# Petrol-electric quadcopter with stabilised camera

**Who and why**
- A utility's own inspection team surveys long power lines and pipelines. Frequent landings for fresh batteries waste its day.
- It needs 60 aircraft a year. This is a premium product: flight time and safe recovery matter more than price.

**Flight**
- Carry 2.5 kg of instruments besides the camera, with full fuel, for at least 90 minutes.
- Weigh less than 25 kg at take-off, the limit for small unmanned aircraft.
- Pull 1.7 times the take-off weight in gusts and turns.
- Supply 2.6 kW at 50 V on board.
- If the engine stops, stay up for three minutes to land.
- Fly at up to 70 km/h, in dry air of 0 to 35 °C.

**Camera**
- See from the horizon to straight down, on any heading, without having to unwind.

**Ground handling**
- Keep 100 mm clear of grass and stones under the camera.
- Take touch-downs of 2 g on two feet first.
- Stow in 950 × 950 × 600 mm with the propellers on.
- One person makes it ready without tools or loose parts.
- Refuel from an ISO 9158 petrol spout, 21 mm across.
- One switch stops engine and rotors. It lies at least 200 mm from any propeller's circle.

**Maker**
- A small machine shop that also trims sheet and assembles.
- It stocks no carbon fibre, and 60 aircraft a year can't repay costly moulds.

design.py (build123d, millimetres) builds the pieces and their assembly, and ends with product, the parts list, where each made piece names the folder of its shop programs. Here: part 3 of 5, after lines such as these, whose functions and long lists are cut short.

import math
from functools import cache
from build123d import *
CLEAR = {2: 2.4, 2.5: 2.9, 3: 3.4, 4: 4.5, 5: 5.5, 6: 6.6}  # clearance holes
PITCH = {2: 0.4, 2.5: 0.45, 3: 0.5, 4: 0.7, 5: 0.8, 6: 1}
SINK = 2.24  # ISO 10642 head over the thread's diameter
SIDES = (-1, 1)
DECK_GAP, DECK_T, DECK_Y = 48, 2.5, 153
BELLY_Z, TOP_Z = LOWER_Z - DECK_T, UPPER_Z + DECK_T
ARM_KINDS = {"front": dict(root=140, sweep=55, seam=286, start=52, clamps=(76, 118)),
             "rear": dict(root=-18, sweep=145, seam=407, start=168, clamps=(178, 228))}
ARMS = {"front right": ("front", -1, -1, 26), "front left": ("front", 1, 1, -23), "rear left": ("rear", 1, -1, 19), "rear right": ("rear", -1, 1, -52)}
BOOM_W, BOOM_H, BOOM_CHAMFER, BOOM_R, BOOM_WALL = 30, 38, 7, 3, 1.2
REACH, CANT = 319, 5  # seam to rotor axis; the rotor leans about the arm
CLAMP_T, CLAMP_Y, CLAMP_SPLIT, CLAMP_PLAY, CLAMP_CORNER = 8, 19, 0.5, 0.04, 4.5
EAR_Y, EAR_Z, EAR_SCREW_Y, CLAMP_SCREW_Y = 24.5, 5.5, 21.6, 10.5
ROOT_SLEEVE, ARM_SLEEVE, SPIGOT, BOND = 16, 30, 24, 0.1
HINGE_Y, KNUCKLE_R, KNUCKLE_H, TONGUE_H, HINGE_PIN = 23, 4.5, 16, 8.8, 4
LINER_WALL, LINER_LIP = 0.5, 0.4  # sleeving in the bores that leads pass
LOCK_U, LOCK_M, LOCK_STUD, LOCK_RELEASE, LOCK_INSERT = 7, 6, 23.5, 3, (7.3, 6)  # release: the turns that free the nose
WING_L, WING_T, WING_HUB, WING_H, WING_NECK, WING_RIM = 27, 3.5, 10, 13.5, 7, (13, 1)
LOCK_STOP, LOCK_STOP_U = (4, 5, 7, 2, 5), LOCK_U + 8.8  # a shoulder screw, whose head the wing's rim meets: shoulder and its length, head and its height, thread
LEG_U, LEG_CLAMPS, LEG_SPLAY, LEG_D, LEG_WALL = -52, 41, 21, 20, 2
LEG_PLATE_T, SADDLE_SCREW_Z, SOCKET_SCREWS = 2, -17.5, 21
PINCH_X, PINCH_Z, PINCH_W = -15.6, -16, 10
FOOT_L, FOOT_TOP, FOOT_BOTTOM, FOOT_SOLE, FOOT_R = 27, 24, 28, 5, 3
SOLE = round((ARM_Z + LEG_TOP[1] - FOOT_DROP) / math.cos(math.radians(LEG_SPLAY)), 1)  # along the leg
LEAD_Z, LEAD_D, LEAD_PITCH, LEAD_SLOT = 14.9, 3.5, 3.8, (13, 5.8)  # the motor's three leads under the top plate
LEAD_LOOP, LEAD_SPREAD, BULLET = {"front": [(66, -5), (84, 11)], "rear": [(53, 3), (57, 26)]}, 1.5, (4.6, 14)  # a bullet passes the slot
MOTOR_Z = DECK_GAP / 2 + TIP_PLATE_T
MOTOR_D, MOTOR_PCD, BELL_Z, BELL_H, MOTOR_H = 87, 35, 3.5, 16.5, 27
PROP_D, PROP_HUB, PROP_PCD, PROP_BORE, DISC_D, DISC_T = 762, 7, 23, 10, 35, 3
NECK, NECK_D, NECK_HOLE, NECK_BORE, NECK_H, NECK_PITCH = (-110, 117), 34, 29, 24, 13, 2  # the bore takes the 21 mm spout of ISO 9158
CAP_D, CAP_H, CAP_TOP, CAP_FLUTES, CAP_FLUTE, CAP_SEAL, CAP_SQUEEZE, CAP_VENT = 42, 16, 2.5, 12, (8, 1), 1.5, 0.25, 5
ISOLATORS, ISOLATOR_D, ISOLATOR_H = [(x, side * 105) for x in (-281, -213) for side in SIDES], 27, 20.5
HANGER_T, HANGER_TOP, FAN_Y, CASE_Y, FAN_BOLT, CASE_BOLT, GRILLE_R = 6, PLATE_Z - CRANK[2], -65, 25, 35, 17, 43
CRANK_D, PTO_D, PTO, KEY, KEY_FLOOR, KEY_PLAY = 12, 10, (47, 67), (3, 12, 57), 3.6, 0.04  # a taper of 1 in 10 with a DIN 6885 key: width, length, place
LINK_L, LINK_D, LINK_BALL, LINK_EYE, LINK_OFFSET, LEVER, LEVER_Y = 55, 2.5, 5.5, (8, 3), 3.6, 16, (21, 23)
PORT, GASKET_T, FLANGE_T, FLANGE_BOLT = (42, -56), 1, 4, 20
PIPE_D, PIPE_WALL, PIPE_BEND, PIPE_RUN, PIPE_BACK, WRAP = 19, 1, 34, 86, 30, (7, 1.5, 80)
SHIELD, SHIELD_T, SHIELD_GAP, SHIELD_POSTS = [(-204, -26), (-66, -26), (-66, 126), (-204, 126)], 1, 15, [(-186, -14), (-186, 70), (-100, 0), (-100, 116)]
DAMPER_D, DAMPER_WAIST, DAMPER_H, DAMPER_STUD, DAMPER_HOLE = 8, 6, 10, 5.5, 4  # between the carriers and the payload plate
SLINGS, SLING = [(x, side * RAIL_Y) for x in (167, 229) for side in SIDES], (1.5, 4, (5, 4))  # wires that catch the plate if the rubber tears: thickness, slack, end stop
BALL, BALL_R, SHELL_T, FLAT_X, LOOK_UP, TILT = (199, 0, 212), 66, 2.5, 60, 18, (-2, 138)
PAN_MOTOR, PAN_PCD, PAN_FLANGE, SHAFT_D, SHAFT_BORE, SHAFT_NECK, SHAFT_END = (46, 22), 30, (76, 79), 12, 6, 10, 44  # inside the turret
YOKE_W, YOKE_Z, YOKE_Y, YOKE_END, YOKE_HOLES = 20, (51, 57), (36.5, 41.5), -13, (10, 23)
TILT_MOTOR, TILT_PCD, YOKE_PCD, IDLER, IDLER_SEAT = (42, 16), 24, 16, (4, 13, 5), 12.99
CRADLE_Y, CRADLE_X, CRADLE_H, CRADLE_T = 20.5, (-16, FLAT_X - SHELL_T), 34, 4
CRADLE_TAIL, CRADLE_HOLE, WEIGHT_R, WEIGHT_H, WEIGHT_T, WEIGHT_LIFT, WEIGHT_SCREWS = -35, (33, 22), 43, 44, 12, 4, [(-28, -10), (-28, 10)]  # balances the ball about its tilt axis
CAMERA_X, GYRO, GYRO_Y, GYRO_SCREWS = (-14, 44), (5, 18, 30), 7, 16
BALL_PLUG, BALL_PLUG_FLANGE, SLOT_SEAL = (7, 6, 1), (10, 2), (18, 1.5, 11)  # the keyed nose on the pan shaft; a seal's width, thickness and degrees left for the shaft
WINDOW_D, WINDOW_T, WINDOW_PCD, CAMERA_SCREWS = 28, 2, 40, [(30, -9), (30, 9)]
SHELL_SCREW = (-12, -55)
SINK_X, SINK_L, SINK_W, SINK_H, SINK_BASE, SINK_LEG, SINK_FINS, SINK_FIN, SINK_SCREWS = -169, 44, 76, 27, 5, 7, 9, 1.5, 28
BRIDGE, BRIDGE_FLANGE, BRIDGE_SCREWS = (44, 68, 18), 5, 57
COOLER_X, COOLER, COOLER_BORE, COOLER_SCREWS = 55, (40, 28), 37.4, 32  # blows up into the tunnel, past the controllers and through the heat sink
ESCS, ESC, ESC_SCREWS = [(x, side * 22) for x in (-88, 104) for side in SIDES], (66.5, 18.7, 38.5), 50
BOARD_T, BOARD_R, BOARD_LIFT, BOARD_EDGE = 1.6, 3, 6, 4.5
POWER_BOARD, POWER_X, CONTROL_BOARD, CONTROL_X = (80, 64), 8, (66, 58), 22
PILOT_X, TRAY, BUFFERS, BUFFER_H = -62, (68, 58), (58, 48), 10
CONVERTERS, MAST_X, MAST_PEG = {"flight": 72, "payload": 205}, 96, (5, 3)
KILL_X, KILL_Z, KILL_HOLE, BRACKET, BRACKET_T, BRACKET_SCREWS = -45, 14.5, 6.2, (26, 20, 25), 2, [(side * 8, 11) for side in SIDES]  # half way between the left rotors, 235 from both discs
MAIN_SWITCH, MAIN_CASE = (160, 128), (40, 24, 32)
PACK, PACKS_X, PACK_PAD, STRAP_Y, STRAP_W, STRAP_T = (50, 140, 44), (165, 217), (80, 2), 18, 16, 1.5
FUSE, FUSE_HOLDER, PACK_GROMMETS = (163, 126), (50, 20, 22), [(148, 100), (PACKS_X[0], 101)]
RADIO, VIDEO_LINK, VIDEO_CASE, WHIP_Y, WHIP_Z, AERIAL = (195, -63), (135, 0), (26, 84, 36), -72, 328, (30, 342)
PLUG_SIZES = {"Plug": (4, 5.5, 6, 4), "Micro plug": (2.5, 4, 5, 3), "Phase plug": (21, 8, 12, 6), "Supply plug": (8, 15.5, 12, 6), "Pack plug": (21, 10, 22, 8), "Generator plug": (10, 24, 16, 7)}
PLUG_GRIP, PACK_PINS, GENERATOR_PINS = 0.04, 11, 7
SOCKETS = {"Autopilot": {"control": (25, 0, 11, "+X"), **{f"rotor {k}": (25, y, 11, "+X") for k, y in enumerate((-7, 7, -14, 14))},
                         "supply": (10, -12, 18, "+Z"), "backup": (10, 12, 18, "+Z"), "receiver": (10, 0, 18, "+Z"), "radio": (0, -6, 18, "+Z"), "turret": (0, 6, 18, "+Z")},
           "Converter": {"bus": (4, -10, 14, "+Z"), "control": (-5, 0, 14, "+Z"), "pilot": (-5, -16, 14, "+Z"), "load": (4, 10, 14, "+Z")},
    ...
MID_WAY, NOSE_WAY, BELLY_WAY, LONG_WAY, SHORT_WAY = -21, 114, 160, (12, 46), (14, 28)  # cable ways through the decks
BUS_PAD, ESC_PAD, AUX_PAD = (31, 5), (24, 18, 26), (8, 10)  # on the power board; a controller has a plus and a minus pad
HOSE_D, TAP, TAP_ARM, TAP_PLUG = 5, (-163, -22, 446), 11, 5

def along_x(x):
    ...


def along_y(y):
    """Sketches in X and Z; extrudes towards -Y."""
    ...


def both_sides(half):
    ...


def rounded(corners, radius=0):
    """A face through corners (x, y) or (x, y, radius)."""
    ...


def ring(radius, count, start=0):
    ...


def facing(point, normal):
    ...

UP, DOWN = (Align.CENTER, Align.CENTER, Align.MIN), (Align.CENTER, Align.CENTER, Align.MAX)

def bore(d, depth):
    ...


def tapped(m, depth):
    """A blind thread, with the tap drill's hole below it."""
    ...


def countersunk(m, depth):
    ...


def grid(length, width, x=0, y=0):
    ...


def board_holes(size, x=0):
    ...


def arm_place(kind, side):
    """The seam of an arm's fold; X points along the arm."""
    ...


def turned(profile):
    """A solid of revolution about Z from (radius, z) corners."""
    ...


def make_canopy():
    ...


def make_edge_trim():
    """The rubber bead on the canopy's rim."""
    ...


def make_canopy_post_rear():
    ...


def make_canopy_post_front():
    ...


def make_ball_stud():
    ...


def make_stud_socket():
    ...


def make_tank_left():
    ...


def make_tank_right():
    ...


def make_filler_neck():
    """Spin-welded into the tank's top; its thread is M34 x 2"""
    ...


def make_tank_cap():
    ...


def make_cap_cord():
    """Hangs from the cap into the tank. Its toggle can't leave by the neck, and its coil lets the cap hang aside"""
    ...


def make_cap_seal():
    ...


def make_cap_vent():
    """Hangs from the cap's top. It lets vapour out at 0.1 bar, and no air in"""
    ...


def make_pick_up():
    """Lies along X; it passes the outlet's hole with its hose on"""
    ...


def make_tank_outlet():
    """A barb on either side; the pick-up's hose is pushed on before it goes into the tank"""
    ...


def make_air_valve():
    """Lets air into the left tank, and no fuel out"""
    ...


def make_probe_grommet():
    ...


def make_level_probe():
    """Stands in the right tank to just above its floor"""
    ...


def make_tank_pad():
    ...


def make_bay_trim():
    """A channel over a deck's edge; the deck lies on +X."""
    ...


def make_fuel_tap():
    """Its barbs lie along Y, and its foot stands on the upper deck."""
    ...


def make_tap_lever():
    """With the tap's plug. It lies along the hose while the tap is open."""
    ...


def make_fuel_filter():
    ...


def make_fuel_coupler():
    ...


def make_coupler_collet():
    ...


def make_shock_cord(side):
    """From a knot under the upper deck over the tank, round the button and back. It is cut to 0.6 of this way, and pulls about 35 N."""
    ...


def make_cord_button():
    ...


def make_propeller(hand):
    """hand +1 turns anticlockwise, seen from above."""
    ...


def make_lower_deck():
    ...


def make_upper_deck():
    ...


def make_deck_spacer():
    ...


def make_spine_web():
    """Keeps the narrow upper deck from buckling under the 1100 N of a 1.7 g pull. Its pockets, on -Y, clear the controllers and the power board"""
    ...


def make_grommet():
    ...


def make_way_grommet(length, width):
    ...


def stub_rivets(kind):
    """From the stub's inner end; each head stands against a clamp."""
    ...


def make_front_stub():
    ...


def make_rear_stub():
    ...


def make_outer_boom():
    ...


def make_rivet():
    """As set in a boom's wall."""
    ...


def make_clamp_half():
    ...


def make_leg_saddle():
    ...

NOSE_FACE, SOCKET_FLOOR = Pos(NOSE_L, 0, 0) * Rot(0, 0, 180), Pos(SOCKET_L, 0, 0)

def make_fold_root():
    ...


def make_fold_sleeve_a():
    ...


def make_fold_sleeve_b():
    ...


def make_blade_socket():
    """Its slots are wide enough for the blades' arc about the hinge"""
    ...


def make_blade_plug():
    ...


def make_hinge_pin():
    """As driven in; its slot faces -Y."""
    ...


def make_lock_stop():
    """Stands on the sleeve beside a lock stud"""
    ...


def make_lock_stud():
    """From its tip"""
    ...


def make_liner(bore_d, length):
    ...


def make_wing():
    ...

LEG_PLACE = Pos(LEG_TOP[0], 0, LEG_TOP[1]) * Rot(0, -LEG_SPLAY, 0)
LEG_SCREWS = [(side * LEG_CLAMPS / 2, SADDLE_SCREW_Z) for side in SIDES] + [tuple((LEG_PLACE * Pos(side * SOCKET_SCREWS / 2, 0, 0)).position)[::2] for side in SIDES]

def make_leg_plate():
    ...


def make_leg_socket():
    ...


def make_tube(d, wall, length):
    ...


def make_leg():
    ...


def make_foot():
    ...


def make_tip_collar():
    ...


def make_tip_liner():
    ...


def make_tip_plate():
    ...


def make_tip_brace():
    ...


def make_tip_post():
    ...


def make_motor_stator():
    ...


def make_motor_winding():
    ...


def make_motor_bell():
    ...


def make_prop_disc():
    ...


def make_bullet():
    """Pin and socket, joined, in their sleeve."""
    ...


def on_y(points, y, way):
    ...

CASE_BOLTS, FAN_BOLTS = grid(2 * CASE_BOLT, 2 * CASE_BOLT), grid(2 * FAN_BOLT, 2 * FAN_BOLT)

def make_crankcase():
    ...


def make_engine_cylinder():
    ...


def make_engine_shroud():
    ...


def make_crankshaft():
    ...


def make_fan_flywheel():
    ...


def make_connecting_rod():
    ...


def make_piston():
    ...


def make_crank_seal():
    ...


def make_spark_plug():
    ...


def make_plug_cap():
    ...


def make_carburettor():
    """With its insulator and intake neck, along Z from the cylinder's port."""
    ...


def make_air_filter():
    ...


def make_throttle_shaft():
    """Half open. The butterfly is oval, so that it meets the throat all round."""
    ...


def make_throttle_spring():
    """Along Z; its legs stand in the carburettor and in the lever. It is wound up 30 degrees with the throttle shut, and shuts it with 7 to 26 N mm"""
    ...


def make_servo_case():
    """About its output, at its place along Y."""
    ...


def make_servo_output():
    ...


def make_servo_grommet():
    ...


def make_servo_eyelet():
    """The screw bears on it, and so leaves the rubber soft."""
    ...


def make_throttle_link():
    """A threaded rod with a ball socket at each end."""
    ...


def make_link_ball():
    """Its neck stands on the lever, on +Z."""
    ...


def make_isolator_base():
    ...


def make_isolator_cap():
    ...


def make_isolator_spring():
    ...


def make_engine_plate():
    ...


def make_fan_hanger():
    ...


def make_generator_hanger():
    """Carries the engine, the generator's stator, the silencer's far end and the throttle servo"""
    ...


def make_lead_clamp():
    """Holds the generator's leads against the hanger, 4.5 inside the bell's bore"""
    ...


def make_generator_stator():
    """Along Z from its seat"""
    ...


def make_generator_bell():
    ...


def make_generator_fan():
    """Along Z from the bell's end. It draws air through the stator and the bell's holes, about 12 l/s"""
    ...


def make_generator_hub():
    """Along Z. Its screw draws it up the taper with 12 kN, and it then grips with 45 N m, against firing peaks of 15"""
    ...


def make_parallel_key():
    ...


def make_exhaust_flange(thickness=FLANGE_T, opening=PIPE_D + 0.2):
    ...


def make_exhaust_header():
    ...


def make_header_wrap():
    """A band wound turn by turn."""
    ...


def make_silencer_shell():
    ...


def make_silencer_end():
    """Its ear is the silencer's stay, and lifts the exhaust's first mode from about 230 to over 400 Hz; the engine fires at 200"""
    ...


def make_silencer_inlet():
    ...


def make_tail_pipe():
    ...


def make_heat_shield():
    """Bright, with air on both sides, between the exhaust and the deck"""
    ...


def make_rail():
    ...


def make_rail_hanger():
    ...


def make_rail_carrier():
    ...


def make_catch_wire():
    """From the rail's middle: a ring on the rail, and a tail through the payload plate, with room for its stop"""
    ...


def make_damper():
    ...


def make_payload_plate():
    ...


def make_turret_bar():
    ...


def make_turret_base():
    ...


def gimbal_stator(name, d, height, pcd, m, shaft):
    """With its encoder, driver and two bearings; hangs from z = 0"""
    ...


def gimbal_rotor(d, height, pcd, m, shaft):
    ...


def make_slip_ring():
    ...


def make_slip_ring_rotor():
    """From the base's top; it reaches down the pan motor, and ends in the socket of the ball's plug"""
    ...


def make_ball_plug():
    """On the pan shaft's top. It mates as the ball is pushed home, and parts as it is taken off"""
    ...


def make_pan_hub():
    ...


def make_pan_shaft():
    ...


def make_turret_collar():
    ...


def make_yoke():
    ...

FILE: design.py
def make_camera_cradle():
    back, front = CRADLE_X
    with BuildPart() as cradle:
        with BuildSketch():
            add(rounded(both_sides([(front, CRADLE_Y, 1), (back, CRADLE_Y), (back, CRADLE_Y - CRADLE_T), (front - CRADLE_T - 1, CRADLE_Y - CRADLE_T, 4.2)])))
            with Locations((CRADLE_TAIL, -CRADLE_Y)):
                Rectangle(back - CRADLE_TAIL, CRADLE_T, align=Align.MIN)
        extrude(amount=CRADLE_H / 2, both=True)
        with Locations(facing((front, 0, 0), (1, 0, 0))):
            bore(WINDOW_D - 4, CRADLE_T + 1)
            bore(WINDOW_D + 2 * BOND, WINDOW_T)
        with Locations(*[facing((front, y, z), (1, 0, 0)) for y, z in ring(WINDOW_PCD / 2, 4, 45)]):
            tapped(2.5, 4.5)
        with Locations(*on_y(ring(TILT_PCD / 2, 4, 45), CRADLE_Y - CRADLE_T, -1)):
            countersunk(2.5, CRADLE_T)
        with Locations(*on_y(CAMERA_SCREWS, CRADLE_Y, 1)):
            bore(CLEAR[2.5], CRADLE_T)
        with Locations(*on_y(ring(TILT_PCD / 2, 4, 45), -CRADLE_Y, -1)):  # ways for the driver
            bore(7, CRADLE_T)
        with Locations(*on_y([(0, 0)], -CRADLE_Y, -1)):
            bore(4, CRADLE_T)
        with Locations(*on_y([(CRADLE_HOLE[0], 0)], -CRADLE_Y, -1)):
            bore(CRADLE_HOLE[1], CRADLE_T)
        with Locations(*on_y(WEIGHT_SCREWS, -CRADLE_Y, -1)):
            bore(CLEAR[3], CRADLE_T)
    return cradle.part


def make_counterweight():
    """Inside the cradle's tail; it passes beside the pan shaft's end"""
    face = CRADLE_T - CRADLE_Y
    with BuildPart() as weight:
        with BuildSketch(along_y(face + WEIGHT_T)):
            Circle(WEIGHT_R)
            with Locations((CAMERA_X[0] - 1, WEIGHT_LIFT)):
                Rectangle(WEIGHT_R, WEIGHT_H, align=(Align.MAX, Align.CENTER), mode=Mode.INTERSECT)
        extrude(amount=WEIGHT_T)
        with Locations(*on_y(WEIGHT_SCREWS, face, -1)):
            tapped(3, 7.5)
    return weight.part


GYRO_PLACE = Pos(CAMERA_X[0] - GYRO[0] / 2, GYRO_Y, 0)
GYRO_HOLES = [facing((CAMERA_X[0], GYRO_Y, side * GYRO_SCREWS / 2), (-1, 0, 0)) for side in SIDES]


def make_camera():
    inner, (back, front) = CRADLE_Y - CRADLE_T, CAMERA_X
    with BuildPart() as camera:
        with Locations(((back + front) / 2, 0.25, 0)):
            Box(front - back, 2 * inner - 0.5, 42)
        chamfer(camera.edges().filter_by(Axis.X), 2)
        with Locations(facing((front, 0, 0), (1, 0, 0))):
            Cylinder(11, 8, align=UP)
        with Locations(facing((front + 8, 0, 0), (1, 0, 0))):
            bore(18, 1)
        with Locations(*on_y(CAMERA_SCREWS, inner, 1), *GYRO_HOLES):
            bore(2.5, 5)
    return camera.part


def make_gyro_board():
    """Plugs on to the camera's back"""
    with BuildPart() as board:
        Box(*GYRO)
        with Locations(*[facing((0, 0, side * GYRO_SCREWS / 2), (1, 0, 0)) for side in SIDES]):
            Hole(CLEAR[2.5] / 2)
        add(sockets("Gyro board"), mode=Mode.SUBTRACT)
    return board.part


def make_window():
    return turned([(0, 0), (WINDOW_D / 2, 0), (WINDOW_D / 2, WINDOW_T), (0, WINDOW_T)])


SLOT_ENDS = [90 - LOOK_UP + tilt for tilt in TILT]
SEAL_ENDS = (SLOT_ENDS[0] + SLOT_SEAL[2], SLOT_ENDS[1] + SLOT_SEAL[2] - 2)


def make_slot_seal():
    """On +Y, about the X axis. It is glued by its outer edge; the bristles of two meet under the ball's slot, and the pan shaft parts them as it passes"""
    r, (width, thick, _), arc = BALL_R - SHELL_T - 0.05, SLOT_SEAL, SEAL_ENDS[1] - SEAL_ENDS[0]
    with BuildPart() as seal:
        with BuildSketch(Plane.XY.rotated((0, arc / 2, 0))):
            Circle(r)
            Circle(r - thick, mode=Mode.SUBTRACT)
            with Locations((0, 0.05)):
                Rectangle(BALL_R, width, align=Align.MIN, mode=Mode.INTERSECT)
        revolve(axis=Axis((0, 0, 0), (0, -1, 0)), revolution_arc=arc)
    return seal.part


def make_ball_shell(side):
    """The lens looks along X. The slot lets the pan shaft pass from the one end of the tilt to the other."""
    first, last = SLOT_ENDS
    with BuildPart() as shell:
        Sphere(BALL_R, rotation=(90, 0, 0))
        split(bisect_by=along_x(FLAT_X), keep=Keep.BOTTOM)
        with BuildPart(mode=Mode.SUBTRACT):
            Sphere(BALL_R - SHELL_T, rotation=(90, 0, 0))
            split(bisect_by=along_x(FLAT_X - SHELL_T), keep=Keep.BOTTOM)
            with BuildSketch(Plane.XZ):  # the boss of the screw that draws the halves together
                with Locations(SHELL_SCREW):
                    SlotCenterPoint((0, -6), (0, 0), 8)
            extrude(amount=BALL_R / 2, both=True, mode=Mode.SUBTRACT)
        with BuildSketch(Plane.XY.rotated((0, -first, 0))):
            with Locations((BALL_R - 5, 0)):
                Rectangle(14, SHAFT_D + 1.4)
        revolve(axis=Axis((0, 0, 0), (0, -1, 0)), revolution_arc=last - first, mode=Mode.SUBTRACT)
        with Locations(*[Rot(0, 90 - angle, 0) * Pos(0, 0, BALL_R + 2) for angle in (first, last)]):
            bore(SHAFT_D + 1.5, 12)
        with Locations(facing((FLAT_X, 0, 0), (1, 0, 0))):
            bore(WINDOW_D - 3, SHELL_T)
        with Locations(*[facing((FLAT_X, y, z), (1, 0, 0)) for y, z in ring(WINDOW_PCD / 2, 4, 45)]):
            countersunk(2.5, SHELL_T)
        split(bisect_by=Plane((0, 0, 0), z_dir=(0, side, 0)))
        with Locations(*on_y([SHELL_SCREW], 0, -side)):
            bore(CLEAR[3] if side > 0 else 2.3, 10)
        if side > 0:
            with Locations(*on_y([SHELL_SCREW], 3, -1)):
                bore(6.2, BALL_R)
    return shell.part


def make_ball_shell_left():
    return make_ball_shell(1)


def make_ball_shell_right():
    return make_ball_shell(-1)


# ---- Electrics

def make_heat_sink():
    """An extruded comb that stands on its two outer legs, at the tunnel's rear mouth"""
    with BuildPart() as sink:
        with BuildSketch(Plane.YZ):
            Rectangle(SINK_W, SINK_BASE, align=(Align.CENTER, Align.MAX))
            with GridLocations(SINK_W - SINK_LEG, 1, 2, 1):
                Rectangle(SINK_LEG, SINK_H, align=(Align.CENTER, Align.MAX))
            with GridLocations((SINK_W - 2 * SINK_LEG + SINK_FIN) / (SINK_FINS + 1), 1, SINK_FINS, 1):
                Rectangle(SINK_FIN, SINK_H - 1, align=(Align.CENTER, Align.MAX))
        extrude(amount=SINK_L / 2, both=True)
        with Locations(*under(grid(SINK_SCREWS, SINK_W - SINK_LEG), -SINK_H)):
            tapped(3, 7)
        with Locations(*[(0, side * BRIDGE_SCREWS / 2) for side in SIDES]):
            bore(4, SINK_BASE)
    return sink.part


def make_rectifier():
    with BuildPart() as bridge:
        with BuildSketch():
            RectangleRounded(*BRIDGE[:2], 4)
        extrude(amount=BRIDGE_FLANGE)
        Box(BRIDGE[0], BRIDGE_SCREWS - 10, BRIDGE[2], align=UP)
        with Locations(*[(0, side * BRIDGE_SCREWS / 2) for side in SIDES]):
            Hole(CLEAR[4] / 2)
        add(sockets("Rectifier"), mode=Mode.SUBTRACT)
    return bridge.part

def make_cooling_fan():
    """Hangs from z = 0, with its finger guard below; frame and rotor are one"""
    side, height = COOLER
    with BuildPart() as fan:
        with BuildSketch():
            RectangleRounded(side, side, 3)
            Circle(COOLER_BORE / 2, mode=Mode.SUBTRACT)
        extrude(amount=-height)
        Cylinder(10, height, align=DOWN)
        with BuildSketch(Plane.XY.offset(-height)):
            Circle(15)
            Circle(13.8, mode=Mode.SUBTRACT)
            with PolarLocations(0, 3):
                Rectangle(COOLER_BORE + 1, 1.6)
        extrude(amount=1.5)
        with Locations(*[Rot(0, 0, 72 * k) * Location((13.5, 0, -height / 2), (40, 0, 0)) for k in range(5)]):
            Box(8.5, 1, 14)
        with Locations(*grid(COOLER_SCREWS, COOLER_SCREWS)):
            Hole(CLEAR[3] / 2)
    return fan.part


def socket_place(x, y, z, side, plug="Plug", turn=0):
    """The mouth of a socket, and the plug that goes in."""
    way = tuple(int(side[0] + "1") * (side[1] == name) for name in "XYZ")
    return Location(Plane((x, y, z), x_dir=(1, 0, 0) if side[1] == "Z" else (0, 0, 1), z_dir=way)) * Rot(0, 0, turn), plug


def make_plug(name, less=0):
    """One corner is cut off as a key."""
    height, width, length, depth = PLUG_SIZES[name]
    x, y, key = (height - less) / 2, (width - less) / 2, min(height, width) / 4
    with BuildPart(mode=Mode.PRIVATE) as plug:
        with BuildSketch(Plane.XY.offset(-depth)):
            add(rounded([(-x, -y), (x, -y), (x, y - key), (x - key, y), (-x, y)]))
        extrude(amount=length)
    return plug.part


def sockets(name):
    return [make_plug(plug, PLUG_GRIP).moved(place) for place, plug in (socket_place(*socket) for socket in SOCKETS.get(name, {}).values())]


def unit(name, length, width, height, ribs=0):
    """A cased unit that stands on z = 0, with M3 threads in its floor."""
    with BuildPart() as case:
        with BuildSketch():
            RectangleRounded(length, width, 2.5)
        extrude(amount=height)
        chamfer(case.faces().sort_by(Axis.Z)[-1].edges(), 1)
        if ribs:
            with Locations(*[(0, side * width / 2, height * (k + 1.5) / (ribs + 2)) for side in SIDES for k in range(ribs)]):
                Box(length - 10, 4, 1.8, mode=Mode.SUBTRACT)
        with Locations(*[facing((x, y, 0), (0, 0, -1)) for x, y in UNIT_HOLES[name]]):
            bore(3, 7)
        for socket in sockets(name):
            add(socket, mode=Mode.SUBTRACT)
    return case.part


UNIT_HOLES = {"Speed controller": [(side * ESC_SCREWS / 2, 0) for side in SIDES], "Autopilot": grid(40, 28), "Converter": [(0, side * 15) for side in SIDES],
              "Radio": [(side * 12, 1) for side in SIDES], "Video link": [(0, side * 32) for side in SIDES], "Satellite receiver": [(0, side * 11) for side in SIDES],
              "Fuse holder": [(side * 18, 0) for side in SIDES], "Main switch": [(side * 14, 0) for side in SIDES]}


def floor_holes(name, x, y):
    return [(x + i, y + j) for i, j in UNIT_HOLES[name]]


def make_satellite_receiver():
    """Two screws and a peg under its foot keep the compass in line with the aircraft"""
    with BuildPart() as receiver:
        with BuildSketch():
            SlotOverall(32, 16, rotation=90)
        extrude(amount=9)
        add(turned([(0, 9), (7, 9), (3, 12), (3, 58), (24, 60), (25, 68, 3), (0, 72)]))
        with Locations((MAST_PEG[0], 0)):
            Cylinder(MAST_PEG[1] / 2, DECK_T, align=DOWN)
        with Locations(*under(UNIT_HOLES["Satellite receiver"])):
            bore(3, 7)
    return receiver.part


def make_video_aerial():
    return turned([(0, 0), (4, 0), (4, 8), (3, 9), (3, 14), (4.5, 16), (4, 85, 2), (0, 85)])


def make_whip():
    with BuildPart() as whip:
        add(turned([(0, 0), (4, 0), (4, 4), (5.2, 4), (5.2, 18), (4, 19), (4, 22), (0, 22)]))
        with Locations(Location((0, 0, 20), (0, -2.5, 0))):
            add(turned([(0, 0), (5.2, 0), (5.2, 68), (2.6, 102), (2, 168), (2.4, 169), (2.4, 173, 1), (0, 173)]))
    return whip.part


def make_buffer():
    return turned([(1.5, 0), (5, 0), (5, 2), (4, BUFFER_H / 2, 4), (5, BUFFER_H - 2), (5, BUFFER_H), (1.5, BUFFER_H), (1.5, BUFFER_H - 4.6), (0, BUFFER_H - 4.6), (0, 4.6), (1.5, 4.6)])


def make_board(size):
    with BuildPart() as board:
        with BuildSketch():
            RectangleRounded(*size, BOARD_R)
        extrude(amount=BOARD_T)
        with Locations(*board_holes(size)):
            Hole(1.6)
    return board.part


def make_power_board():
    with BuildPart() as board:
        add(make_board(POWER_BOARD))
        with Locations(*grid(2 * BUS_PAD[0], 2 * BUS_PAD[1])):
            Hole(2.2)
        with Locations(*[at for y in ESC_PAD[1:] for at in grid(2 * ESC_PAD[0], 2 * y)]):
            Hole(1.5)
    return board.part


def make_control_board():
    return make_board(CONTROL_BOARD)


def make_pilot_tray():
    with BuildPart() as tray:
        with BuildSketch():
            RectangleRounded(*TRAY, 6)
        extrude(amount=LEG_PLATE_T)
        with Locations(*grid(*BUFFERS), *UNIT_HOLES["Autopilot"]):
            Hole(CLEAR[3] / 2)
    return tray.part


def make_pack():
    with BuildPart() as pack:
        Box(*PACK, align=UP)
        fillet(pack.edges(), 3)
        add(sockets("Battery pack"), mode=Mode.SUBTRACT)
    return pack.part


def make_pack_pad():
    """Keeps the packs from sliding."""
    with BuildPart() as pad:
        with BuildSketch():
            RectangleRounded(PACK_PAD[0], PACK[1], 12)
        extrude(amount=PACK_PAD[1])
    return pad.part


def make_pack_cushion():
    """Between the packs, which swell a little with age."""
    with BuildPart() as cushion:
        Box(PACKS_X[1] - PACKS_X[0] - PACK[0], PACK[1] - 10, PACK[2] - 8)
    return cushion.part


def make_pack_strap():
    length, height = PACKS_X[1] - PACKS_X[0] + PACK[0], PACK[2] + PACK_PAD[1] + DECK_T
    with BuildPart() as strap:
        with BuildSketch(Plane.XZ):
            add(rounded([(-length / 2 - STRAP_T, -STRAP_T, 1.5), (length / 2 + STRAP_T, -STRAP_T, 1.5), (length / 2 + STRAP_T, height + STRAP_T, 4.5), (-length / 2 - STRAP_T, height + STRAP_T, 4.5)]))
            add(rounded([(-length / 2, 0), (length / 2, 0), (length / 2, height, 3), (-length / 2, height, 3)]), mode=Mode.SUBTRACT)
        extrude(amount=STRAP_W / 2, both=True)
    return strap.part


def make_switch_bracket():
    """Along X, from stock angle; the leg on Y lies against the deck"""
    length, foot, leg = BRACKET
    with BuildPart() as bracket:
        with BuildSketch(Plane.YZ):
            Rectangle(foot, BRACKET_T, align=Align.MIN)
            Rectangle(BRACKET_T, leg, align=Align.MIN)
        extrude(amount=length / 2, both=True)
        with Locations(*over(BRACKET_SCREWS, BRACKET_T)):
            bore(CLEAR[3], BRACKET_T)
        with Locations(*on_y([(0, KILL_Z)], 0, -1)):
            bore(KILL_HOLE, BRACKET_T)
    return bracket.part


def make_kill_switch():
    with BuildPart() as switch:
        with Locations((0, 0, -BRACKET_T)):
            Box(13, 12, 10, align=DOWN)
            Cylinder(3, BRACKET_T + 5, align=UP)
        with Locations(*[(0, side * 2.4, -BRACKET_T) for side in SIDES]):
            Box(10, 0.8, 15, align=DOWN)
        Cone(1.3, 1.65, 14, align=UP)
    return switch.part


# ---- Standard parts

HEADS = {"ISO4762": {2.5: (4.5, 2.5), 3: (5.5, 3), 4: (7, 4), 5: (8.5, 5), 6: (10, 6)}, "ISO7380": {2.5: (4.7, 1.4), 3: (5.7, 1.65), 4: (7.6, 2.2)}, "TAPPING": {2.9: (5.5, 2.4)}}


def make_screw(standard, m, length):
    shank = [(0, -length), (0.38 * m, -length), (m / 2, 0.12 * m - length)]
    d, h = HEADS.get(standard, {}).get(m, (m, 0))
    head = {"ISO4762": [(m / 2, 0), (d / 2, 0), (d / 2, 0.9 * h), (0.45 * d, h)], "ISO10642": [(m / 2, (1 - SINK) * m / 2), (SINK * m / 2, 0)], "ISO4026": [(m / 2, 0)]}.get(
        standard, [(m / 2, 0), (d / 2, 0), (d / 2, 0.15 * h), (0.42 * d, 0.6 * h), (0.26 * d, h)])
    with BuildPart() as screw:
        add(turned(shank + head + [(0, h)]))
        with BuildSketch(Plane.XY.offset(h)):
            RegularPolygon(m * {"ISO4762": 0.46, "ISO4026": 0.29}.get(standard, 0.36), 6)
        extrude(amount=-0.4 * m, mode=Mode.SUBTRACT)
    return screw.part


def make_nut(m, flats, height, collar=0.0):
    with BuildPart() as nut:
        with BuildSketch():
            RegularPolygon(flats / 2, 6, major_radius=False)
        extrude(amount=height)
        if collar:
            Cylinder(0.47 * flats, collar, align=UP)
        Hole(m / 2)
    return nut.part


def make_bearing(bore_d, outside, width, rings="both"):
    step = 0.16 * (outside - bore_d)
    inner, outer = {"both": (bore_d / 2 + 0.02, outside / 2), "inner": (bore_d / 2, bore_d / 2 + step), "outer": (bore_d / 2 + step + 0.03, outside / 2)}[rings]
    return make_tube(2 * outer, outer - inner, width)


# ---- Pieces

SHAPES, PIECES, PLACES, BODIES, JOINS = {}, {}, {}, {"frame": []}, []
ALUMINIUM, LAMINATE, STAINLESS = "aluminium 6061-T6", "phenolic laminate", "stainless steel 304"
SILVER, RED, CARBON, BLACK, BLUE_GREY = "#d4d7dc aluminium", "#b5241a aluminium", "#24262a plastic", "#121316 plastic", "#62799a paint"


def made(name, shape, material, finish, folder=None, **more):
    SHAPES[name], PIECES[name] = shape, {"folder": folder or name.lower().replace(" ", "_"), "material": material, "finish": finish, **more}


def bought(name, shape, sold_as, material=None, finish=None, grams=None, **more):
    SHAPES[name] = shape
    PIECES[name] = {"bought": sold_as, **{key: value for key, value in dict(material=material, finish=finish, grams=grams).items() if value}, **more}


def threads(m, places, depth, male=False, pitch=None):
    """Each runs from a place along that place's -Z."""
    places = [p if isinstance(p, Location) else Pos(*p) for p in places]
    return [{"male": male, "d": m, "pitch": pitch or PITCH[m], "from": tuple(p.position), "to": tuple((p * Pos(0, 0, -depth)).position)} for p in places]


def under(points, z=0):
    return [facing((x, y, z), (0, 0, -1)) for x, y in points]


def over(points, z=0):
    return [Pos(x, y, z) for x, y in points]


def list_pieces():
    for name, make in {"Lower deck": make_lower_deck, "Upper deck": make_upper_deck, "Front stub": make_front_stub, "Rear stub": make_rear_stub, "Outer boom": make_outer_boom, "Leg plate": make_leg_plate,
                       "Leg": make_leg, "Rail": make_rail, "Payload plate": make_payload_plate, "Pilot tray": make_pilot_tray, "Lead clamp": make_lead_clamp}.items():
        made(name, make(), LAMINATE, CARBON)
    for name, make in {"Clamp half": make_clamp_half, "Leg saddle": make_leg_saddle, "Leg socket": make_leg_socket, "Spine web": make_spine_web, "Tip collar": make_tip_collar, "Tip post": make_tip_post,
                       "Motor plate": make_tip_plate, "Rail hanger": make_rail_hanger, "Rail carrier": make_rail_carrier, "Turret base": make_turret_base, "Pan hub": make_pan_hub, "Yoke": make_yoke,
                       "Generator fan": make_generator_fan}.items():
        made(name, make(), ALUMINIUM, SILVER)
    for name, make in {"Fan hanger": make_fan_hanger, "Generator hanger": make_generator_hanger, "Turret bar": make_turret_bar, "Camera cradle": make_camera_cradle, "Cord button": make_cord_button}.items():
        made(name, make(), ALUMINIUM, "#18191c aluminium")
    for name, make in {"Deck spacer": make_deck_spacer, "Tip brace": make_tip_brace}.items():
        made(name, make(), ALUMINIUM, RED)
    made("Wing", make_wing(), ALUMINIUM, RED, threads=threads(LOCK_M, [(0, 0, WING_H)], WING_H))
    made("Lock stud", make_lock_stud(), "stainless steel 303", "stainless steel", threads=threads(LOCK_M, [(0, 0, LOCK_STUD)], LOCK_STUD - 3, True))
    made("Guard plate", make_tip_plate(), ALUMINIUM, "#18191c aluminium", "motor_plate")
    for name, make in {"Fold root": make_fold_root, "Fold sleeve A": make_fold_sleeve_a, "Fold sleeve B": make_fold_sleeve_b, "Generator hub": make_generator_hub}.items():
        made(name, make(), "aluminium 7075-T6", SILVER)
    made("Engine plate", make_engine_plate(), ALUMINIUM, "#a9adb0 aluminium")
    made("Pan shaft", make_pan_shaft(), ALUMINIUM, SILVER, threads=threads(SHAFT_NECK, under([(0, 0)], SHAFT_END), YOKE_Z[0] - SHAFT_END + 1, True, 1))
    made("Heat sink", make_heat_sink(), "aluminium 6063-T6", "#18191c aluminium")
    made("Switch bracket", make_switch_bracket(), "aluminium 6063-T6", "#18191c aluminium")
    made("Heat shield", make_heat_shield(), "aluminium 5052-H32", "aluminium")
    made("Counterweight", make_counterweight(), "brass C360", "brass")
    for name, make in {"Exhaust flange": make_exhaust_flange, "Exhaust header": make_exhaust_header, "Silencer shell": make_silencer_shell, "Silencer inlet": make_silencer_inlet,
                       "Silencer end": make_silencer_end, "Tail pipe": make_tail_pipe}.items():
        made(name, make(), STAINLESS, "stainless steel")
    made("Canopy", make_canopy(), "ASA", "#17191d plastic")
    made("Canopy post rear", make_canopy_post_rear(), "PA12", BLACK)
    made("Canopy post front", make_canopy_post_front(), "PA12", BLACK)
    made("Tank left", make_tank_left(), "HDPE", "#f4f6f8 plastic")
    made("Tank right", make_tank_right(), "HDPE", "#f4f6f8 plastic")
    made("Filler neck", make_filler_neck(), "HDPE", "#f4f6f8 plastic", threads=threads(NECK_D, [(0, 0, NECK_H)], NECK_H, True, NECK_PITCH))
    made("Tank cap", make_tank_cap(), "acetal (POM)", BLACK, threads=threads(NECK_D, under([(0, 0)]), CAP_H - CAP_TOP - 4, pitch=NECK_PITCH))
    made("Cap seal", make_cap_seal(), "rubber NBR", "black rubber")
    made("Turret collar", make_turret_collar(), "PA12", BLUE_GREY)
    made("Ball shell left", make_ball_shell_left(), "PA12", BLUE_GREY)
    made("Ball shell right", make_ball_shell_right(), "PA12", BLUE_GREY)
    made("Power board", make_power_board(), "FR4", "green plastic")
    made("Control board", make_control_board(), "FR4", "green plastic")

    motor = "brushless outrunner motor 87 x 27, 100 KV, 50 V, 1200 W"
    bought("Motor stator", make_motor_stator(), motor, "aluminium", "#18191c aluminium", 50, threads=threads(4, under(ring(MOTOR_PCD / 2, 4, 45)), 7))
    bought("Motor winding", make_motor_winding(), motor, "copper on steel laminations", "copper", 135)
    bought("Motor bearing", make_bearing(12, 21, 5), motor, "steel", "steel", 6)
    bought("Motor bell", make_motor_bell(), motor, "aluminium with magnets", "#101114 aluminium", 105, threads=threads(3, over(ring(PROP_PCD / 2, 4, 45), MOTOR_H), 7.2))
    bought("Propeller CCW", make_propeller(1), "carbon propeller 30 x 10.5 inch, anticlockwise", "carbon fibre on foam", "#5c5c58 plastic", 97)
    bought("Propeller CW", make_propeller(-1), "carbon propeller 30 x 10.5 inch, clockwise", "carbon fibre on foam", "#5c5c58 plastic", 97)
    bought("Propeller disc", make_prop_disc(), "propeller clamp disc 35 x 3", "aluminium", "#18191c aluminium", 7)
    bought("Foot", make_foot(), "rubber ferrule for 20 mm tube", "rubber", "black rubber", 11)
    bought("Hinge pin", make_hinge_pin(), f"slotted spring pin ISO 8752 {HINGE_PIN} x {KNUCKLE_H}, heavy duty, 11.24 kN", "spring steel", "oiled spring steel", 0.933)
    bought("Lock insert", make_tube(LOCK_INSERT[0], (LOCK_INSERT[0] - LOCK_M) / 2, LOCK_INSERT[1]), "screw-locking wire thread insert M6 x 6, DIN 8140 B", "stainless steel", "stainless steel", 0.4,
           threads=[*threads(LOCK_INSERT[0], [(0, 0, LOCK_INSERT[1])], LOCK_INSERT[1], True, PITCH[LOCK_M]), *threads(LOCK_M, [(0, 0, LOCK_INSERT[1])], LOCK_INSERT[1])])
    bought("Lock stop", make_lock_stop(), "slotted shoulder screw 4 x 5, M3 x 5, head 7 x 2", "steel", "blackened steel", 1.3, threads=threads(3, [(0, 0)], LOCK_STOP[4], True))
    bought("Cap cord", make_cap_cord(), "nylon tank cap tether 2 mm, with push-in stem and toggle", "PA6", BLACK, 0.4, flexible=True)
    bought("Catch wire", make_catch_wire(), "stainless steel wire rope 1.5 mm, 1 kN, with a 12 mm ring", "stainless steel", "stainless steel", 2)
    bought("Wire stop", make_tube(SLING[2][0], (SLING[2][0] - SLING[0]) / 2, SLING[2][1]), "crimp stop 5 x 4 for 1.5 mm wire rope", "stainless steel", "stainless steel", 0.6)
    bought("Blade socket", make_blade_socket(), "three-pole blade socket, 7 mm pitch, 60 A peak, with solder cups", "PA6-GF30 V0", BLACK, 9)
    bought("Blade plug", make_blade_plug(), "three-pole blade plug, 7 mm pitch, 60 A peak, with solder cups", "PA6-GF30 V0", BLACK, 5)
    bought("Bullet", make_bullet(), "bullet connector 3.5 mm, pin and socket in heat-shrink sleeve, 60 A peak", "brass", BLACK, 1.4)
    bought("Rivet", make_rivet(), "blind rivet 3 x 6, dome, stainless steel, grip 1 to 3", "stainless steel", "stainless steel", 0.3, set=True)
    bought("Grommet", make_grommet(), "rubber grommet for a 12 mm hole, 12 x 9, 2.5 mm panel", "rubber", "black rubber", 1)
    for name, way in (("Long grommet", LONG_WAY), ("Short grommet", SHORT_WAY)):
        bought(name, make_way_grommet(*way), "oblong rubber grommet for a {} x {} hole, 2.5 mm panel".format(*way), "rubber", "black rubber", 1)
    for name, shape, size in (("Tip liner", make_tip_liner(), 10), ("Shaft liner", make_liner(SHAFT_BORE, PAN_FLANGE[1] - SHAFT_END + LINER_LIP), 5)):
        bought(name, shape, f"insulating sleeving {size} x {LINER_WALL}, cut to length", "PVC", BLACK, 0.4)
    bought("Edge trim", make_edge_trim(), "rubber edge trim 4.5 mm, by the metre", "rubber EPDM", "black rubber", 25, flexible=True)
    for side, name in ((1, "Shock cord left"), (-1, "Shock cord right")):
        bought(name, make_shock_cord(side), "elastic shock cord 4 mm", "rubber", "#14161f rubber", 8, flexible=True)
    bought("Tank outlet", make_tank_outlet(), "push-in tank grommet for a 14 mm hole, with a 3 mm hose barb on each side", "rubber NBR", "black rubber", 3)
    bought("Air valve", make_air_valve(), "push-in one-way tank breather for a 14 mm hole", "rubber FKM", "black rubber", 2)
    probe = "capacitive fuel level probe 90 mm, 5 V, with lead and push-in grommet for a 14 mm hole"
    bought("Level probe", make_level_probe(), probe, "stainless steel", "stainless steel", 12)
    bought("Probe grommet", make_probe_grommet(), probe, "rubber NBR", "black rubber", 2)
    bought("Tank pad", make_tank_pad(), "self-adhesive foam strip 220 x 10 x 5", "foam NBR", "black rubber", 2)
    bought("Bay trim", make_bay_trim(), "rubber U-channel for a 2.5 mm edge, cut to length", "rubber NBR", "black rubber", 1)
    bought("Cap vent", make_cap_vent(), "push-in tank relief valve, 0.1 bar, for a 5 mm hole", "rubber FKM", "black rubber", 0.3)
    bought("Pick-up", make_pick_up(), "weighted fuel strainer 10 x 16 with 3 mm hose barb", "sintered bronze", "brass", 7)
    tap = "petrol tap for 3 mm hose, with M3 foot"
    bought("Fuel tap", make_fuel_tap(), tap, "brass", "brass", 8, threads=threads(3, under([(0, 0)], TOP_Z - TAP[2]), 7))
    bought("Tap lever", make_tap_lever(), tap, "brass", "brass", 3)
    bought("Fuel filter", make_fuel_filter(), "in-line petrol filter for 3 mm hose", "PA6", "#d5dcea plastic", 4)
    bought("Fuel coupler", make_fuel_coupler(), "push-in coupler for 5 mm hose", "PBT-GF30", BLACK, 2)
    bought("Coupler collet", make_coupler_collet(), PIECES["Fuel coupler"]["bought"], "acetal (POM)", "#1e9be0 plastic", 0.3)
    bought("Ball stud", make_ball_stud(), "ball stud 6 mm, M3", "stainless steel", "stainless steel", 2, threads=threads(3, [(0, 0)], 7.5, True))
    bought("Stud socket", make_stud_socket(), "rubber socket 10 x 9 for a 6 mm ball stud, 25 N to pull off", "rubber NBR", "black rubber", 1)

    engine = "two-stroke petrol engine 32 cm3, 2.8 kW, with fan, magneto, carburettor and air filter"
    bought("Crankcase", make_crankcase(), engine, "aluminium", "#8b8e92 aluminium", 300, threads=threads(5, on_y(CASE_BOLTS, CASE_Y, 1), 11))
    bought("Cylinder", make_engine_cylinder(), engine, "aluminium", "#3a3c40 aluminium", 380, threads=threads(5, [facing((PORT[0], side * FLANGE_BOLT, PORT[1]), (1, 0, 0)) for side in SIDES], 11))
    bought("Engine shroud", make_engine_shroud(), engine, "PA6-GF30", BLACK, 290, threads=threads(5, on_y([(x, z) for x, z in FAN_BOLTS if z > 0], FAN_Y, -1), 12))
    bought("Crankshaft", make_crankshaft(), engine, "hardened steel", "steel", 250, threads=threads(6, [facing((0, PTO[1], 0), (0, 1, 0))], 15))
    bought("Fan flywheel", make_fan_flywheel(), engine, "aluminium with magnets", "aluminium", 220)
    bought("Connecting rod", make_connecting_rod(), engine, "hardened steel", "steel", 28)
    bought("Piston", make_piston(), engine, "aluminium", "aluminium", 48)
    bought("Main bearing", make_bearing(CRANK_D, 28, 8), engine, "steel", "steel", 21)
    bought("Crank seal", make_crank_seal(), engine, "rubber FKM", "black rubber", 3)
    bought("Spark plug", make_spark_plug(), engine, "steel and ceramic", "white plastic", 22)
    bought("Plug cap", make_plug_cap(), engine, "silicone", "#c3261c plastic", 14)
    bought("Carburettor", make_carburettor(), engine, "aluminium", "#2c2d30 aluminium", 140)
    bought("Throttle shaft", make_throttle_shaft(), engine, "brass", "brass", 7)
    bought("Throttle spring", make_throttle_spring(), engine, "spring steel", "steel", 0.5)
    bought("Air filter", make_air_filter(), engine, "foam", "#141414 rubber", 30)
    bought("Generator stator", make_generator_stator(), "generator stator 79 x 25, three phase, 2.6 kW at 50 V", "copper on steel laminations", "copper", 480)
    bought("Generator bell", make_generator_bell(), "generator magnet bell 88 x 35, 220 KV", "steel with magnets", "blackened steel", 270)
    bought("Parallel key", make_parallel_key(), "parallel key DIN 6885 A 3 x 3 x 12", "steel", "steel", 1)
    bought("Exhaust gasket", make_exhaust_flange(GASKET_T, PIPE_D - 2 * PIPE_WALL), "exhaust gasket of the engine, 1 mm", "graphite on stainless steel", "blackened steel", 3)
    bought("Hub washer", make_tube(15, 4.3, 3), "thick washer 6.4 x 15 x 3", "steel", "zinc steel", 3)
    servo = "digital throttle servo 40 x 20, metal gears, 5 V, 1 N m"
    bought("Servo case", make_servo_case(), servo, "PA6-GF30", BLACK, 52)
    bought("Servo horn", make_servo_output(), servo, "aluminium", "#2c6fc2 aluminium", 3)
    bought("Servo grommet", make_servo_grommet(), servo, "rubber NBR", "black rubber", 0.1)
    bought("Servo eyelet", make_servo_eyelet(), servo, "brass", "brass", 0.2)
    link = "M2.5 push rod with two ball links, 55 between centres"
    bought("Throttle link", make_throttle_link(), link, "steel with PA6 sockets", BLACK, 3)
    bought("Link ball", make_link_ball(), link, "steel", "steel", 0.5, threads=threads(2.5, [(0, 0, LINK_OFFSET)], LINK_OFFSET + 2.4))
    isolator = "captive spring isolator 27 x 20, M4, 10 N/mm"
    bought("Isolator base", make_isolator_base(), isolator, "brass", "brass", 11, threads=threads(4, under([(0, 0)]), 7))
    bought("Isolator spring", make_isolator_spring(), isolator, "spring steel", "steel", 7)
    bought("Isolator cap", make_isolator_cap(), isolator, "brass", "brass", 13, threads=threads(4, [(0, 0, ISOLATOR_H + 12)], 12, True))
    bought("Header wrap", make_header_wrap(), "woven glass-fibre band for exhaust pipes, to 550 C", "glass fibre fabric", "#d9dde0 fabric", 12, flexible=True)

    for name, sizes, pcd, m, shaft, rating in (("Pan", PAN_MOTOR, (PAN_PCD, PAN_PCD), 3, 6.5, (55, 40)), ("Tilt", TILT_MOTOR, (YOKE_PCD, TILT_PCD), 2.5, 3.5, (38, 27))):
        gimbal = "brushless gimbal motor {} x {}, hollow shaft, magnetic encoder and driver, 12 V, 0.1 N m".format(*sizes)
        bought(f"{name} stator", gimbal_stator(f"{name} stator", *sizes, pcd[0], m, shaft), gimbal, "aluminium and copper", "#18191c aluminium", rating[0], threads=threads(m, ring(pcd[0] / 2, 4, 45), 5))
        bought(f"{name} rotor", gimbal_rotor(*sizes, pcd[1], m, shaft), gimbal, "steel with magnets", "blackened steel", rating[1], threads=threads(m, under(ring(pcd[1] / 2, 4, 45), -sizes[1]), 4.5))
    slip_ring = "capsule slip ring 12.4 mm, 12 ways, 2 A, with a socket in its rotor"
    bought("Slip ring", make_slip_ring(), slip_ring, "PC", BLACK, 6)
    bought("Slip ring rotor", make_slip_ring_rotor(), slip_ring, "PC", BLACK, 2)
    bought("Ball plug", make_ball_plug(), "keyed round plug 7 mm, 12 ways, 2 A", "PA6", BLACK, 1)
    bought("Gyro board", make_gyro_board(), "camera interface board with three-axis gyro and accelerometer, 12 V 0.5 W", "FR4", "green plastic", 5)
    bought("Slot seal", make_slot_seal(), "nylon brush strip 18 x 1.5, bristles 0.1 x 15, cut to length", "PA6", BLACK, 1.5, flexible=True)
    bought("Damper", make_damper(), "waisted rubber buffer mount 8 x 10 M3, stud and tapped hole, 7 N/mm", "rubber", "black rubber", 2,
           threads=[*threads(3, [(0, 0, DAMPER_H + DAMPER_STUD)], DAMPER_STUD, True), *threads(3, under([(0, 0)]), DAMPER_HOLE)])
    bought("Idler outer ring", make_bearing(*IDLER, "outer"), "BEARING 624")
    bought("Idler inner ring", make_bearing(*IDLER, "inner"), "BEARING 624")
    bought("Idler spacer", make_tube(6.5, 1.1, TILT_MOTOR[1]), "aluminium round spacer M4 x 16, plain, outside 6.5", "aluminium", "aluminium", 1)
    bought("Camera", make_camera(), "10x zoom block camera, 12 V 3 W", "aluminium and glass", "#33363a plastic", 110, threads=threads(2.5, on_y(CAMERA_SCREWS, CRADLE_Y - CRADLE_T, 1) + GYRO_HOLES, 5))
    bought("Window", make_window(), "coated glass window 28 x 2", "glass", "clear", 3)
    bought("Yoke nut", make_nut(SHAFT_NECK, 16, 5), "ISO4035 M10x1")

    for name, sizes, ribs, sold_as, material, finish, grams in (
            ("Speed controller", ESC, 8, "brushless speed controller 60 A, 12 cells", "aluminium", "#18191c aluminium", 74),
            ("Autopilot", (50, 38, 18), 0, "autopilot with inertial sensors, barometer and two supply inputs, 5 V 3 W", "aluminium", "#d9731a plastic", 60),
            ("Converter", (20, 44, 14), 2, "power module 100 V to 12 V 5 A and 5 V 5 A, with a lead-through to sense the bus", "aluminium", "#18191c aluminium", 32),
            ("Radio", (38, 28, 15), 0, "command radio 5 V 2 W with whip aerial", "aluminium", "#1c2330 plastic", 30),
            ("Video link", VIDEO_CASE, 0, "video transmitter with aerial, and gimbal controller, 12 V 8 W", "aluminium", "#6d727a aluminium", 85),
            ("Main switch", MAIN_CASE, 4, "solid-state main switch 100 V 120 A with soft start, current output and flying leads", "aluminium", "#18191c aluminium", 70),
            ("Fuse holder", FUSE_HOLDER, 0, "covered holder with bolt-down fuse 100 A, 58 V", "PA6-GF30 V0", BLACK, 38)):
        bought(name, unit(name, *sizes, ribs), sold_as, material, finish, grams, threads=threads(3, under(UNIT_HOLES[name]), 7))
    for name, sold_as, finish, grams in (("Plug", "keyed crimp plug with friction lock, 3 A a pin", "white plastic", 0.2), ("Micro plug", "keyed crimp plug, 1 mm pitch, 1 A a pin", "white plastic", 0.1),
                                         ("Generator plug", "keyed three-pole plug with latch, 4 mm contacts, 60 A", "#e5b81a plastic", 9), ("Phase plug", "keyed three-pole plug MR60, 60 A peak", "#e5b81a plastic", 5),
                                         ("Supply plug", "keyed two-pole plug XT60, 60 A peak", "#e5b81a plastic", 4), ("Pack plug", "keyed anti-spark plug XT90-S, 90 A peak", "#e5b81a plastic", 9)):
        bought(name, make_plug(name), sold_as, "PA6", finish, grams)
    bought("Whip", make_whip(), PIECES["Radio"]["bought"], "TPU", BLACK, 16)
    bought("Video aerial", make_video_aerial(), PIECES["Video link"]["bought"], "TPU", BLACK, 8)
    bought("Cooling fan", make_cooling_fan(), "axial fan 40 x 40 x 28, 12 V 0.5 A, 38 m3/h, with guard", "PBT-GF30", BLACK, 45)
    bought("Satellite receiver", make_satellite_receiver(), "satellite receiver and compass on a mast, 5 V", "ABS", BLACK, 40, threads=threads(3, under(UNIT_HOLES["Satellite receiver"]), 7))
    bought("Rectifier", make_rectifier(), "three-phase MOSFET bridge with driver, 100 A, 100 V: rectifier and engine starter, with speed output", "epoxy on copper", BLACK, 130)
    bought("Battery pack", make_pack(), "cased lithium polymer pack 6S 22.2 V 4.5 Ah 60 C, with XT90 socket, balancing and protection board, and thermistor", "lithium polymer", "#1d3f8f plastic", 640)
    bought("Pack pad", make_pack_pad(), "self-adhesive battery pad 80 x 140 x 2", "foam", "black rubber", 6)
    bought("Pack cushion", make_pack_cushion(), "self-adhesive foam 36 x 130 x 2", "foam", "black rubber", 2)
    bought("Pack strap", make_pack_strap(), "hook-and-loop strap 16 mm", "fabric", "black rubber", 6, flexible=True)
    bought("Kill switch", make_kill_switch(), "two-pole toggle switch 3 A with locking lever, bush M6 x 0.75", "steel", "steel", 5, threads=threads(6, [(0, 0, 5)], 7, True, 0.75))
    bought("Switch nut", make_nut(6, 8, 1.6), "panel nut M6 x 0.75", "brass", "chrome", 0.4, threads=threads(6, [(0, 0, 1.6)], 1.6, pitch=0.75))
    bought("Pilot buffer", make_buffer(), "rubber buffer mount 10 x 10 M3, two tapped holes", "rubber", "black rubber", 2, threads=threads(3, [(0, 0, BUFFER_H), *under([(0, 0)])], 4.6))
    for name, length, grams in (("Board spacer", BOARD_LIFT, 0.3), ("Shield spacer", SHIELD_GAP, 0.9)):
        bought(name, make_tube(6, 1.5, length), f"aluminium round spacer M3 x {length}, threaded, outside 6", "aluminium", "aluminium", grams, threads=threads(3, [(0, 0, length)], length))
    bought("Lock nut M3", make_nut(3, 5.5, 2.4, 4), "ISO10511 M3")
    bought("Lock nut M4", make_nut(4, 7, 3.2, 5), "ISO10511 M4")


# ---- Assembly

# Every screw in a metal thread goes in with medium thread locker, and those of the exhaust with a hot-setting one. Lockers are not listed as joins
SCREWS = {"cap": "ISO4762", "button": "ISO7380", "countersunk": "ISO10642", "set": "ISO4026", "tapping": "TAPPING"}
X, Y, Z = Vector(1, 0, 0), Vector(0, 1, 0), Vector(0, 0, 1)


def aim(place, way):
    return tuple(round(v, 5) + 0.0 for v in (place * Pos(way)).position - place.position)


def spot(place, x=0, y=0, z=0):
    return tuple(round(v, 3) for v in (place * Pos(x, y, z)).position)

class Stage:
    """A group that is built aside. Places and ways count from its frame."""

    def __init__(self, name, frame=Location(), body="frame"):
        self.name, self.frame, self.body, self.steps = name, frame, body, []

    def copy(self, name, place=Location(), body=None):
        PLACES.setdefault(name, []).append(self.frame * place)
        BODIES.setdefault(body or self.body, []).append(copy := f"{name}-{len(PLACES[name])}")
        return copy

    def step(self, copies, way=Z, travel=40, **more):
        self.steps.append({"put": copies, **(more or {"from": aim(self.frame, way), "travel": travel})})

    def put(self, name, *places, way=Z, travel=40, body=None, **more):
        self.step(copies := [self.copy(name, place, body) for place in places or [Location()]], way, travel, **more)
        return copies if len(copies) > 1 else copies[0]

    def screw(self, kind, m, length, *places, body=None, grade=None, finish=None):
        size = f"{m}x{length}" if kind == "tapping" else f"M{m}x{length}"
        if (name := f"{kind.capitalize()} screw {size}") not in PIECES:
            bought(name, make_screw(SCREWS[kind], m, length), f"{SCREWS[kind]} {size}", grade, finish or ("blackened steel" if grade or kind == "countersunk" else "stainless steel"))
        ways = {}
        for place in places:
            ways.setdefault(aim(place, Z), []).append(place)
        return [self.put(name, *alike, way=Vector(way), travel=length + 2, body=body) for way, alike in ways.items()][0]

    def take(self, group, way=Z, travel=40):
        self.steps.append({"group": group.name, "steps": group.steps})
        self.step([f"@{group.name}"], way, travel)


FLIP = Rot(180, 0, 0)
LOCKS = {"upper": Location(), "lower": FLIP}
JOINTS, STOPS, LOOPS, DRIVES, SPRINGS, BENDS, CABLES, LEAD_ENDS = [], [], [], [], [], [], [], {}


def join(a, b, how):
    JOINS.append([a, b, how])


def hinge(name, on, place, axis=Z, **more):
    JOINTS.append({"name": name, "type": "hinge", "on": on, "moves": name, "at": spot(place), "axis": aim(place, axis), **more})


def clamp_on(stage, boom, u, lower="Clamp half"):
    for half in (stage.put("Clamp half", Pos(u, 0, 0)), stage.put(lower, Pos(u, 0, 0) * FLIP, way=-Z)):
        join(half, boom, "clamp")
    stage.screw("cap", 2.5, 10, *[Pos(u, 0, 0) * turn * Pos(0, EAR_SCREW_Y, EAR_Z) for turn in (Location(), FLIP)])


def build_stub(corner):
    kind, side, hand, _ = ARMS[corner]
    arm, stub = ARM_KINDS[kind], Stage(f"stub {corner}", arm_place(kind, side))
    boom = stub.put(f"{kind.capitalize()} stub", Pos(arm["start"] - arm["seam"], 0, 0))
    stub.root = stub.put("Fold root", FLIP if hand < 0 else Location(), way=X)
    join(stub.root, boom, "glue")
    join(stub.put("Blade socket", NOSE_FACE, way=X), stub.root, "glue")
    for way in SIDES:
        stub.put("Rivet", *on_y([(arm["start"] - arm["seam"] + u, z) for u, z in stub_rivets(kind)], way * BOOM_W / 2, way), way=way * Y, travel=10)
    for s in arm["clamps"]:
        clamp_on(stub, boom, s - arm["seam"])
    for way in SIDES:
        clamp_on(stub, boom, LEG_U + way * LEG_CLAMPS / 2, "Leg saddle")
    leg = Stage(f"leg {corner}", stub.frame * Pos(LEG_U, 0, 0) * LEG_PLACE)
    socket, tube = leg.put("Leg socket"), leg.put("Leg", Pos(0, 0, FOOT_SOLE - SOLE), way=-Z)
    leg.screw("cap", 2.5, 10, facing((PINCH_X, PINCH_W / 2, PINCH_Z), Y))
    join(socket, tube, "clamp")
    join(leg.put("Foot", Pos(0, 0, -SOLE), way=-Z), tube, "press")
    for way in SIDES:
        screws = on_y([(LEG_U + u, z) for u, z in LEG_SCREWS], way * (CLAMP_Y + LEG_PLATE_T), way)
        stub.put("Leg plate", Pos(LEG_U, 0, 0) * Location(along_y(way * CLAMP_Y + (way > 0) * LEG_PLATE_T)), way=way * Y)
        if way < 0:
            stub.screw("button", 3, 6, *screws[:2])
            stub.take(leg, Y)
            stub.screw("button", 3, 8, *screws[2:])
        else:
            stub.screw("button", 3, 6, *screws[:2])
            stub.screw("button", 3, 8, *screws[2:])
    return stub


def tip_place(corner):
    kind, side, hand, _ = ARMS[corner]
    return arm_place(kind, side) * Rot(hand * CANT, 0, 0) * Pos(REACH, 0, 0)


def parked(corner):
    """The blade's angle from its arm."""
    kind, side, _, blade = ARMS[corner]
    return blade - side * ARM_KINDS[kind]["sweep"]


def lead_loop(kind, k):
    """The corners of a motor's lead outside the cage, from the boom's side to the stator."""
    return [Vector(u, k * LEAD_PITCH * LEAD_SPREAD, z) for u, z in ((16, LEAD_Z + 3), *LEAD_LOOP[kind], (35.5, MOTOR_Z + 1.3))]


def bullet_place(kind, k):
    """On a long run of the loop; Z points to the motor's end of the lead."""
    a, b, c, d = lead_loop(kind, k)
    start, way = (a + (b - a).normalized() * 6, b - a) if kind == "rear" else (d - (d - c).normalized() * (6 + BULLET[1]), d - c)
    return facing(start, way)
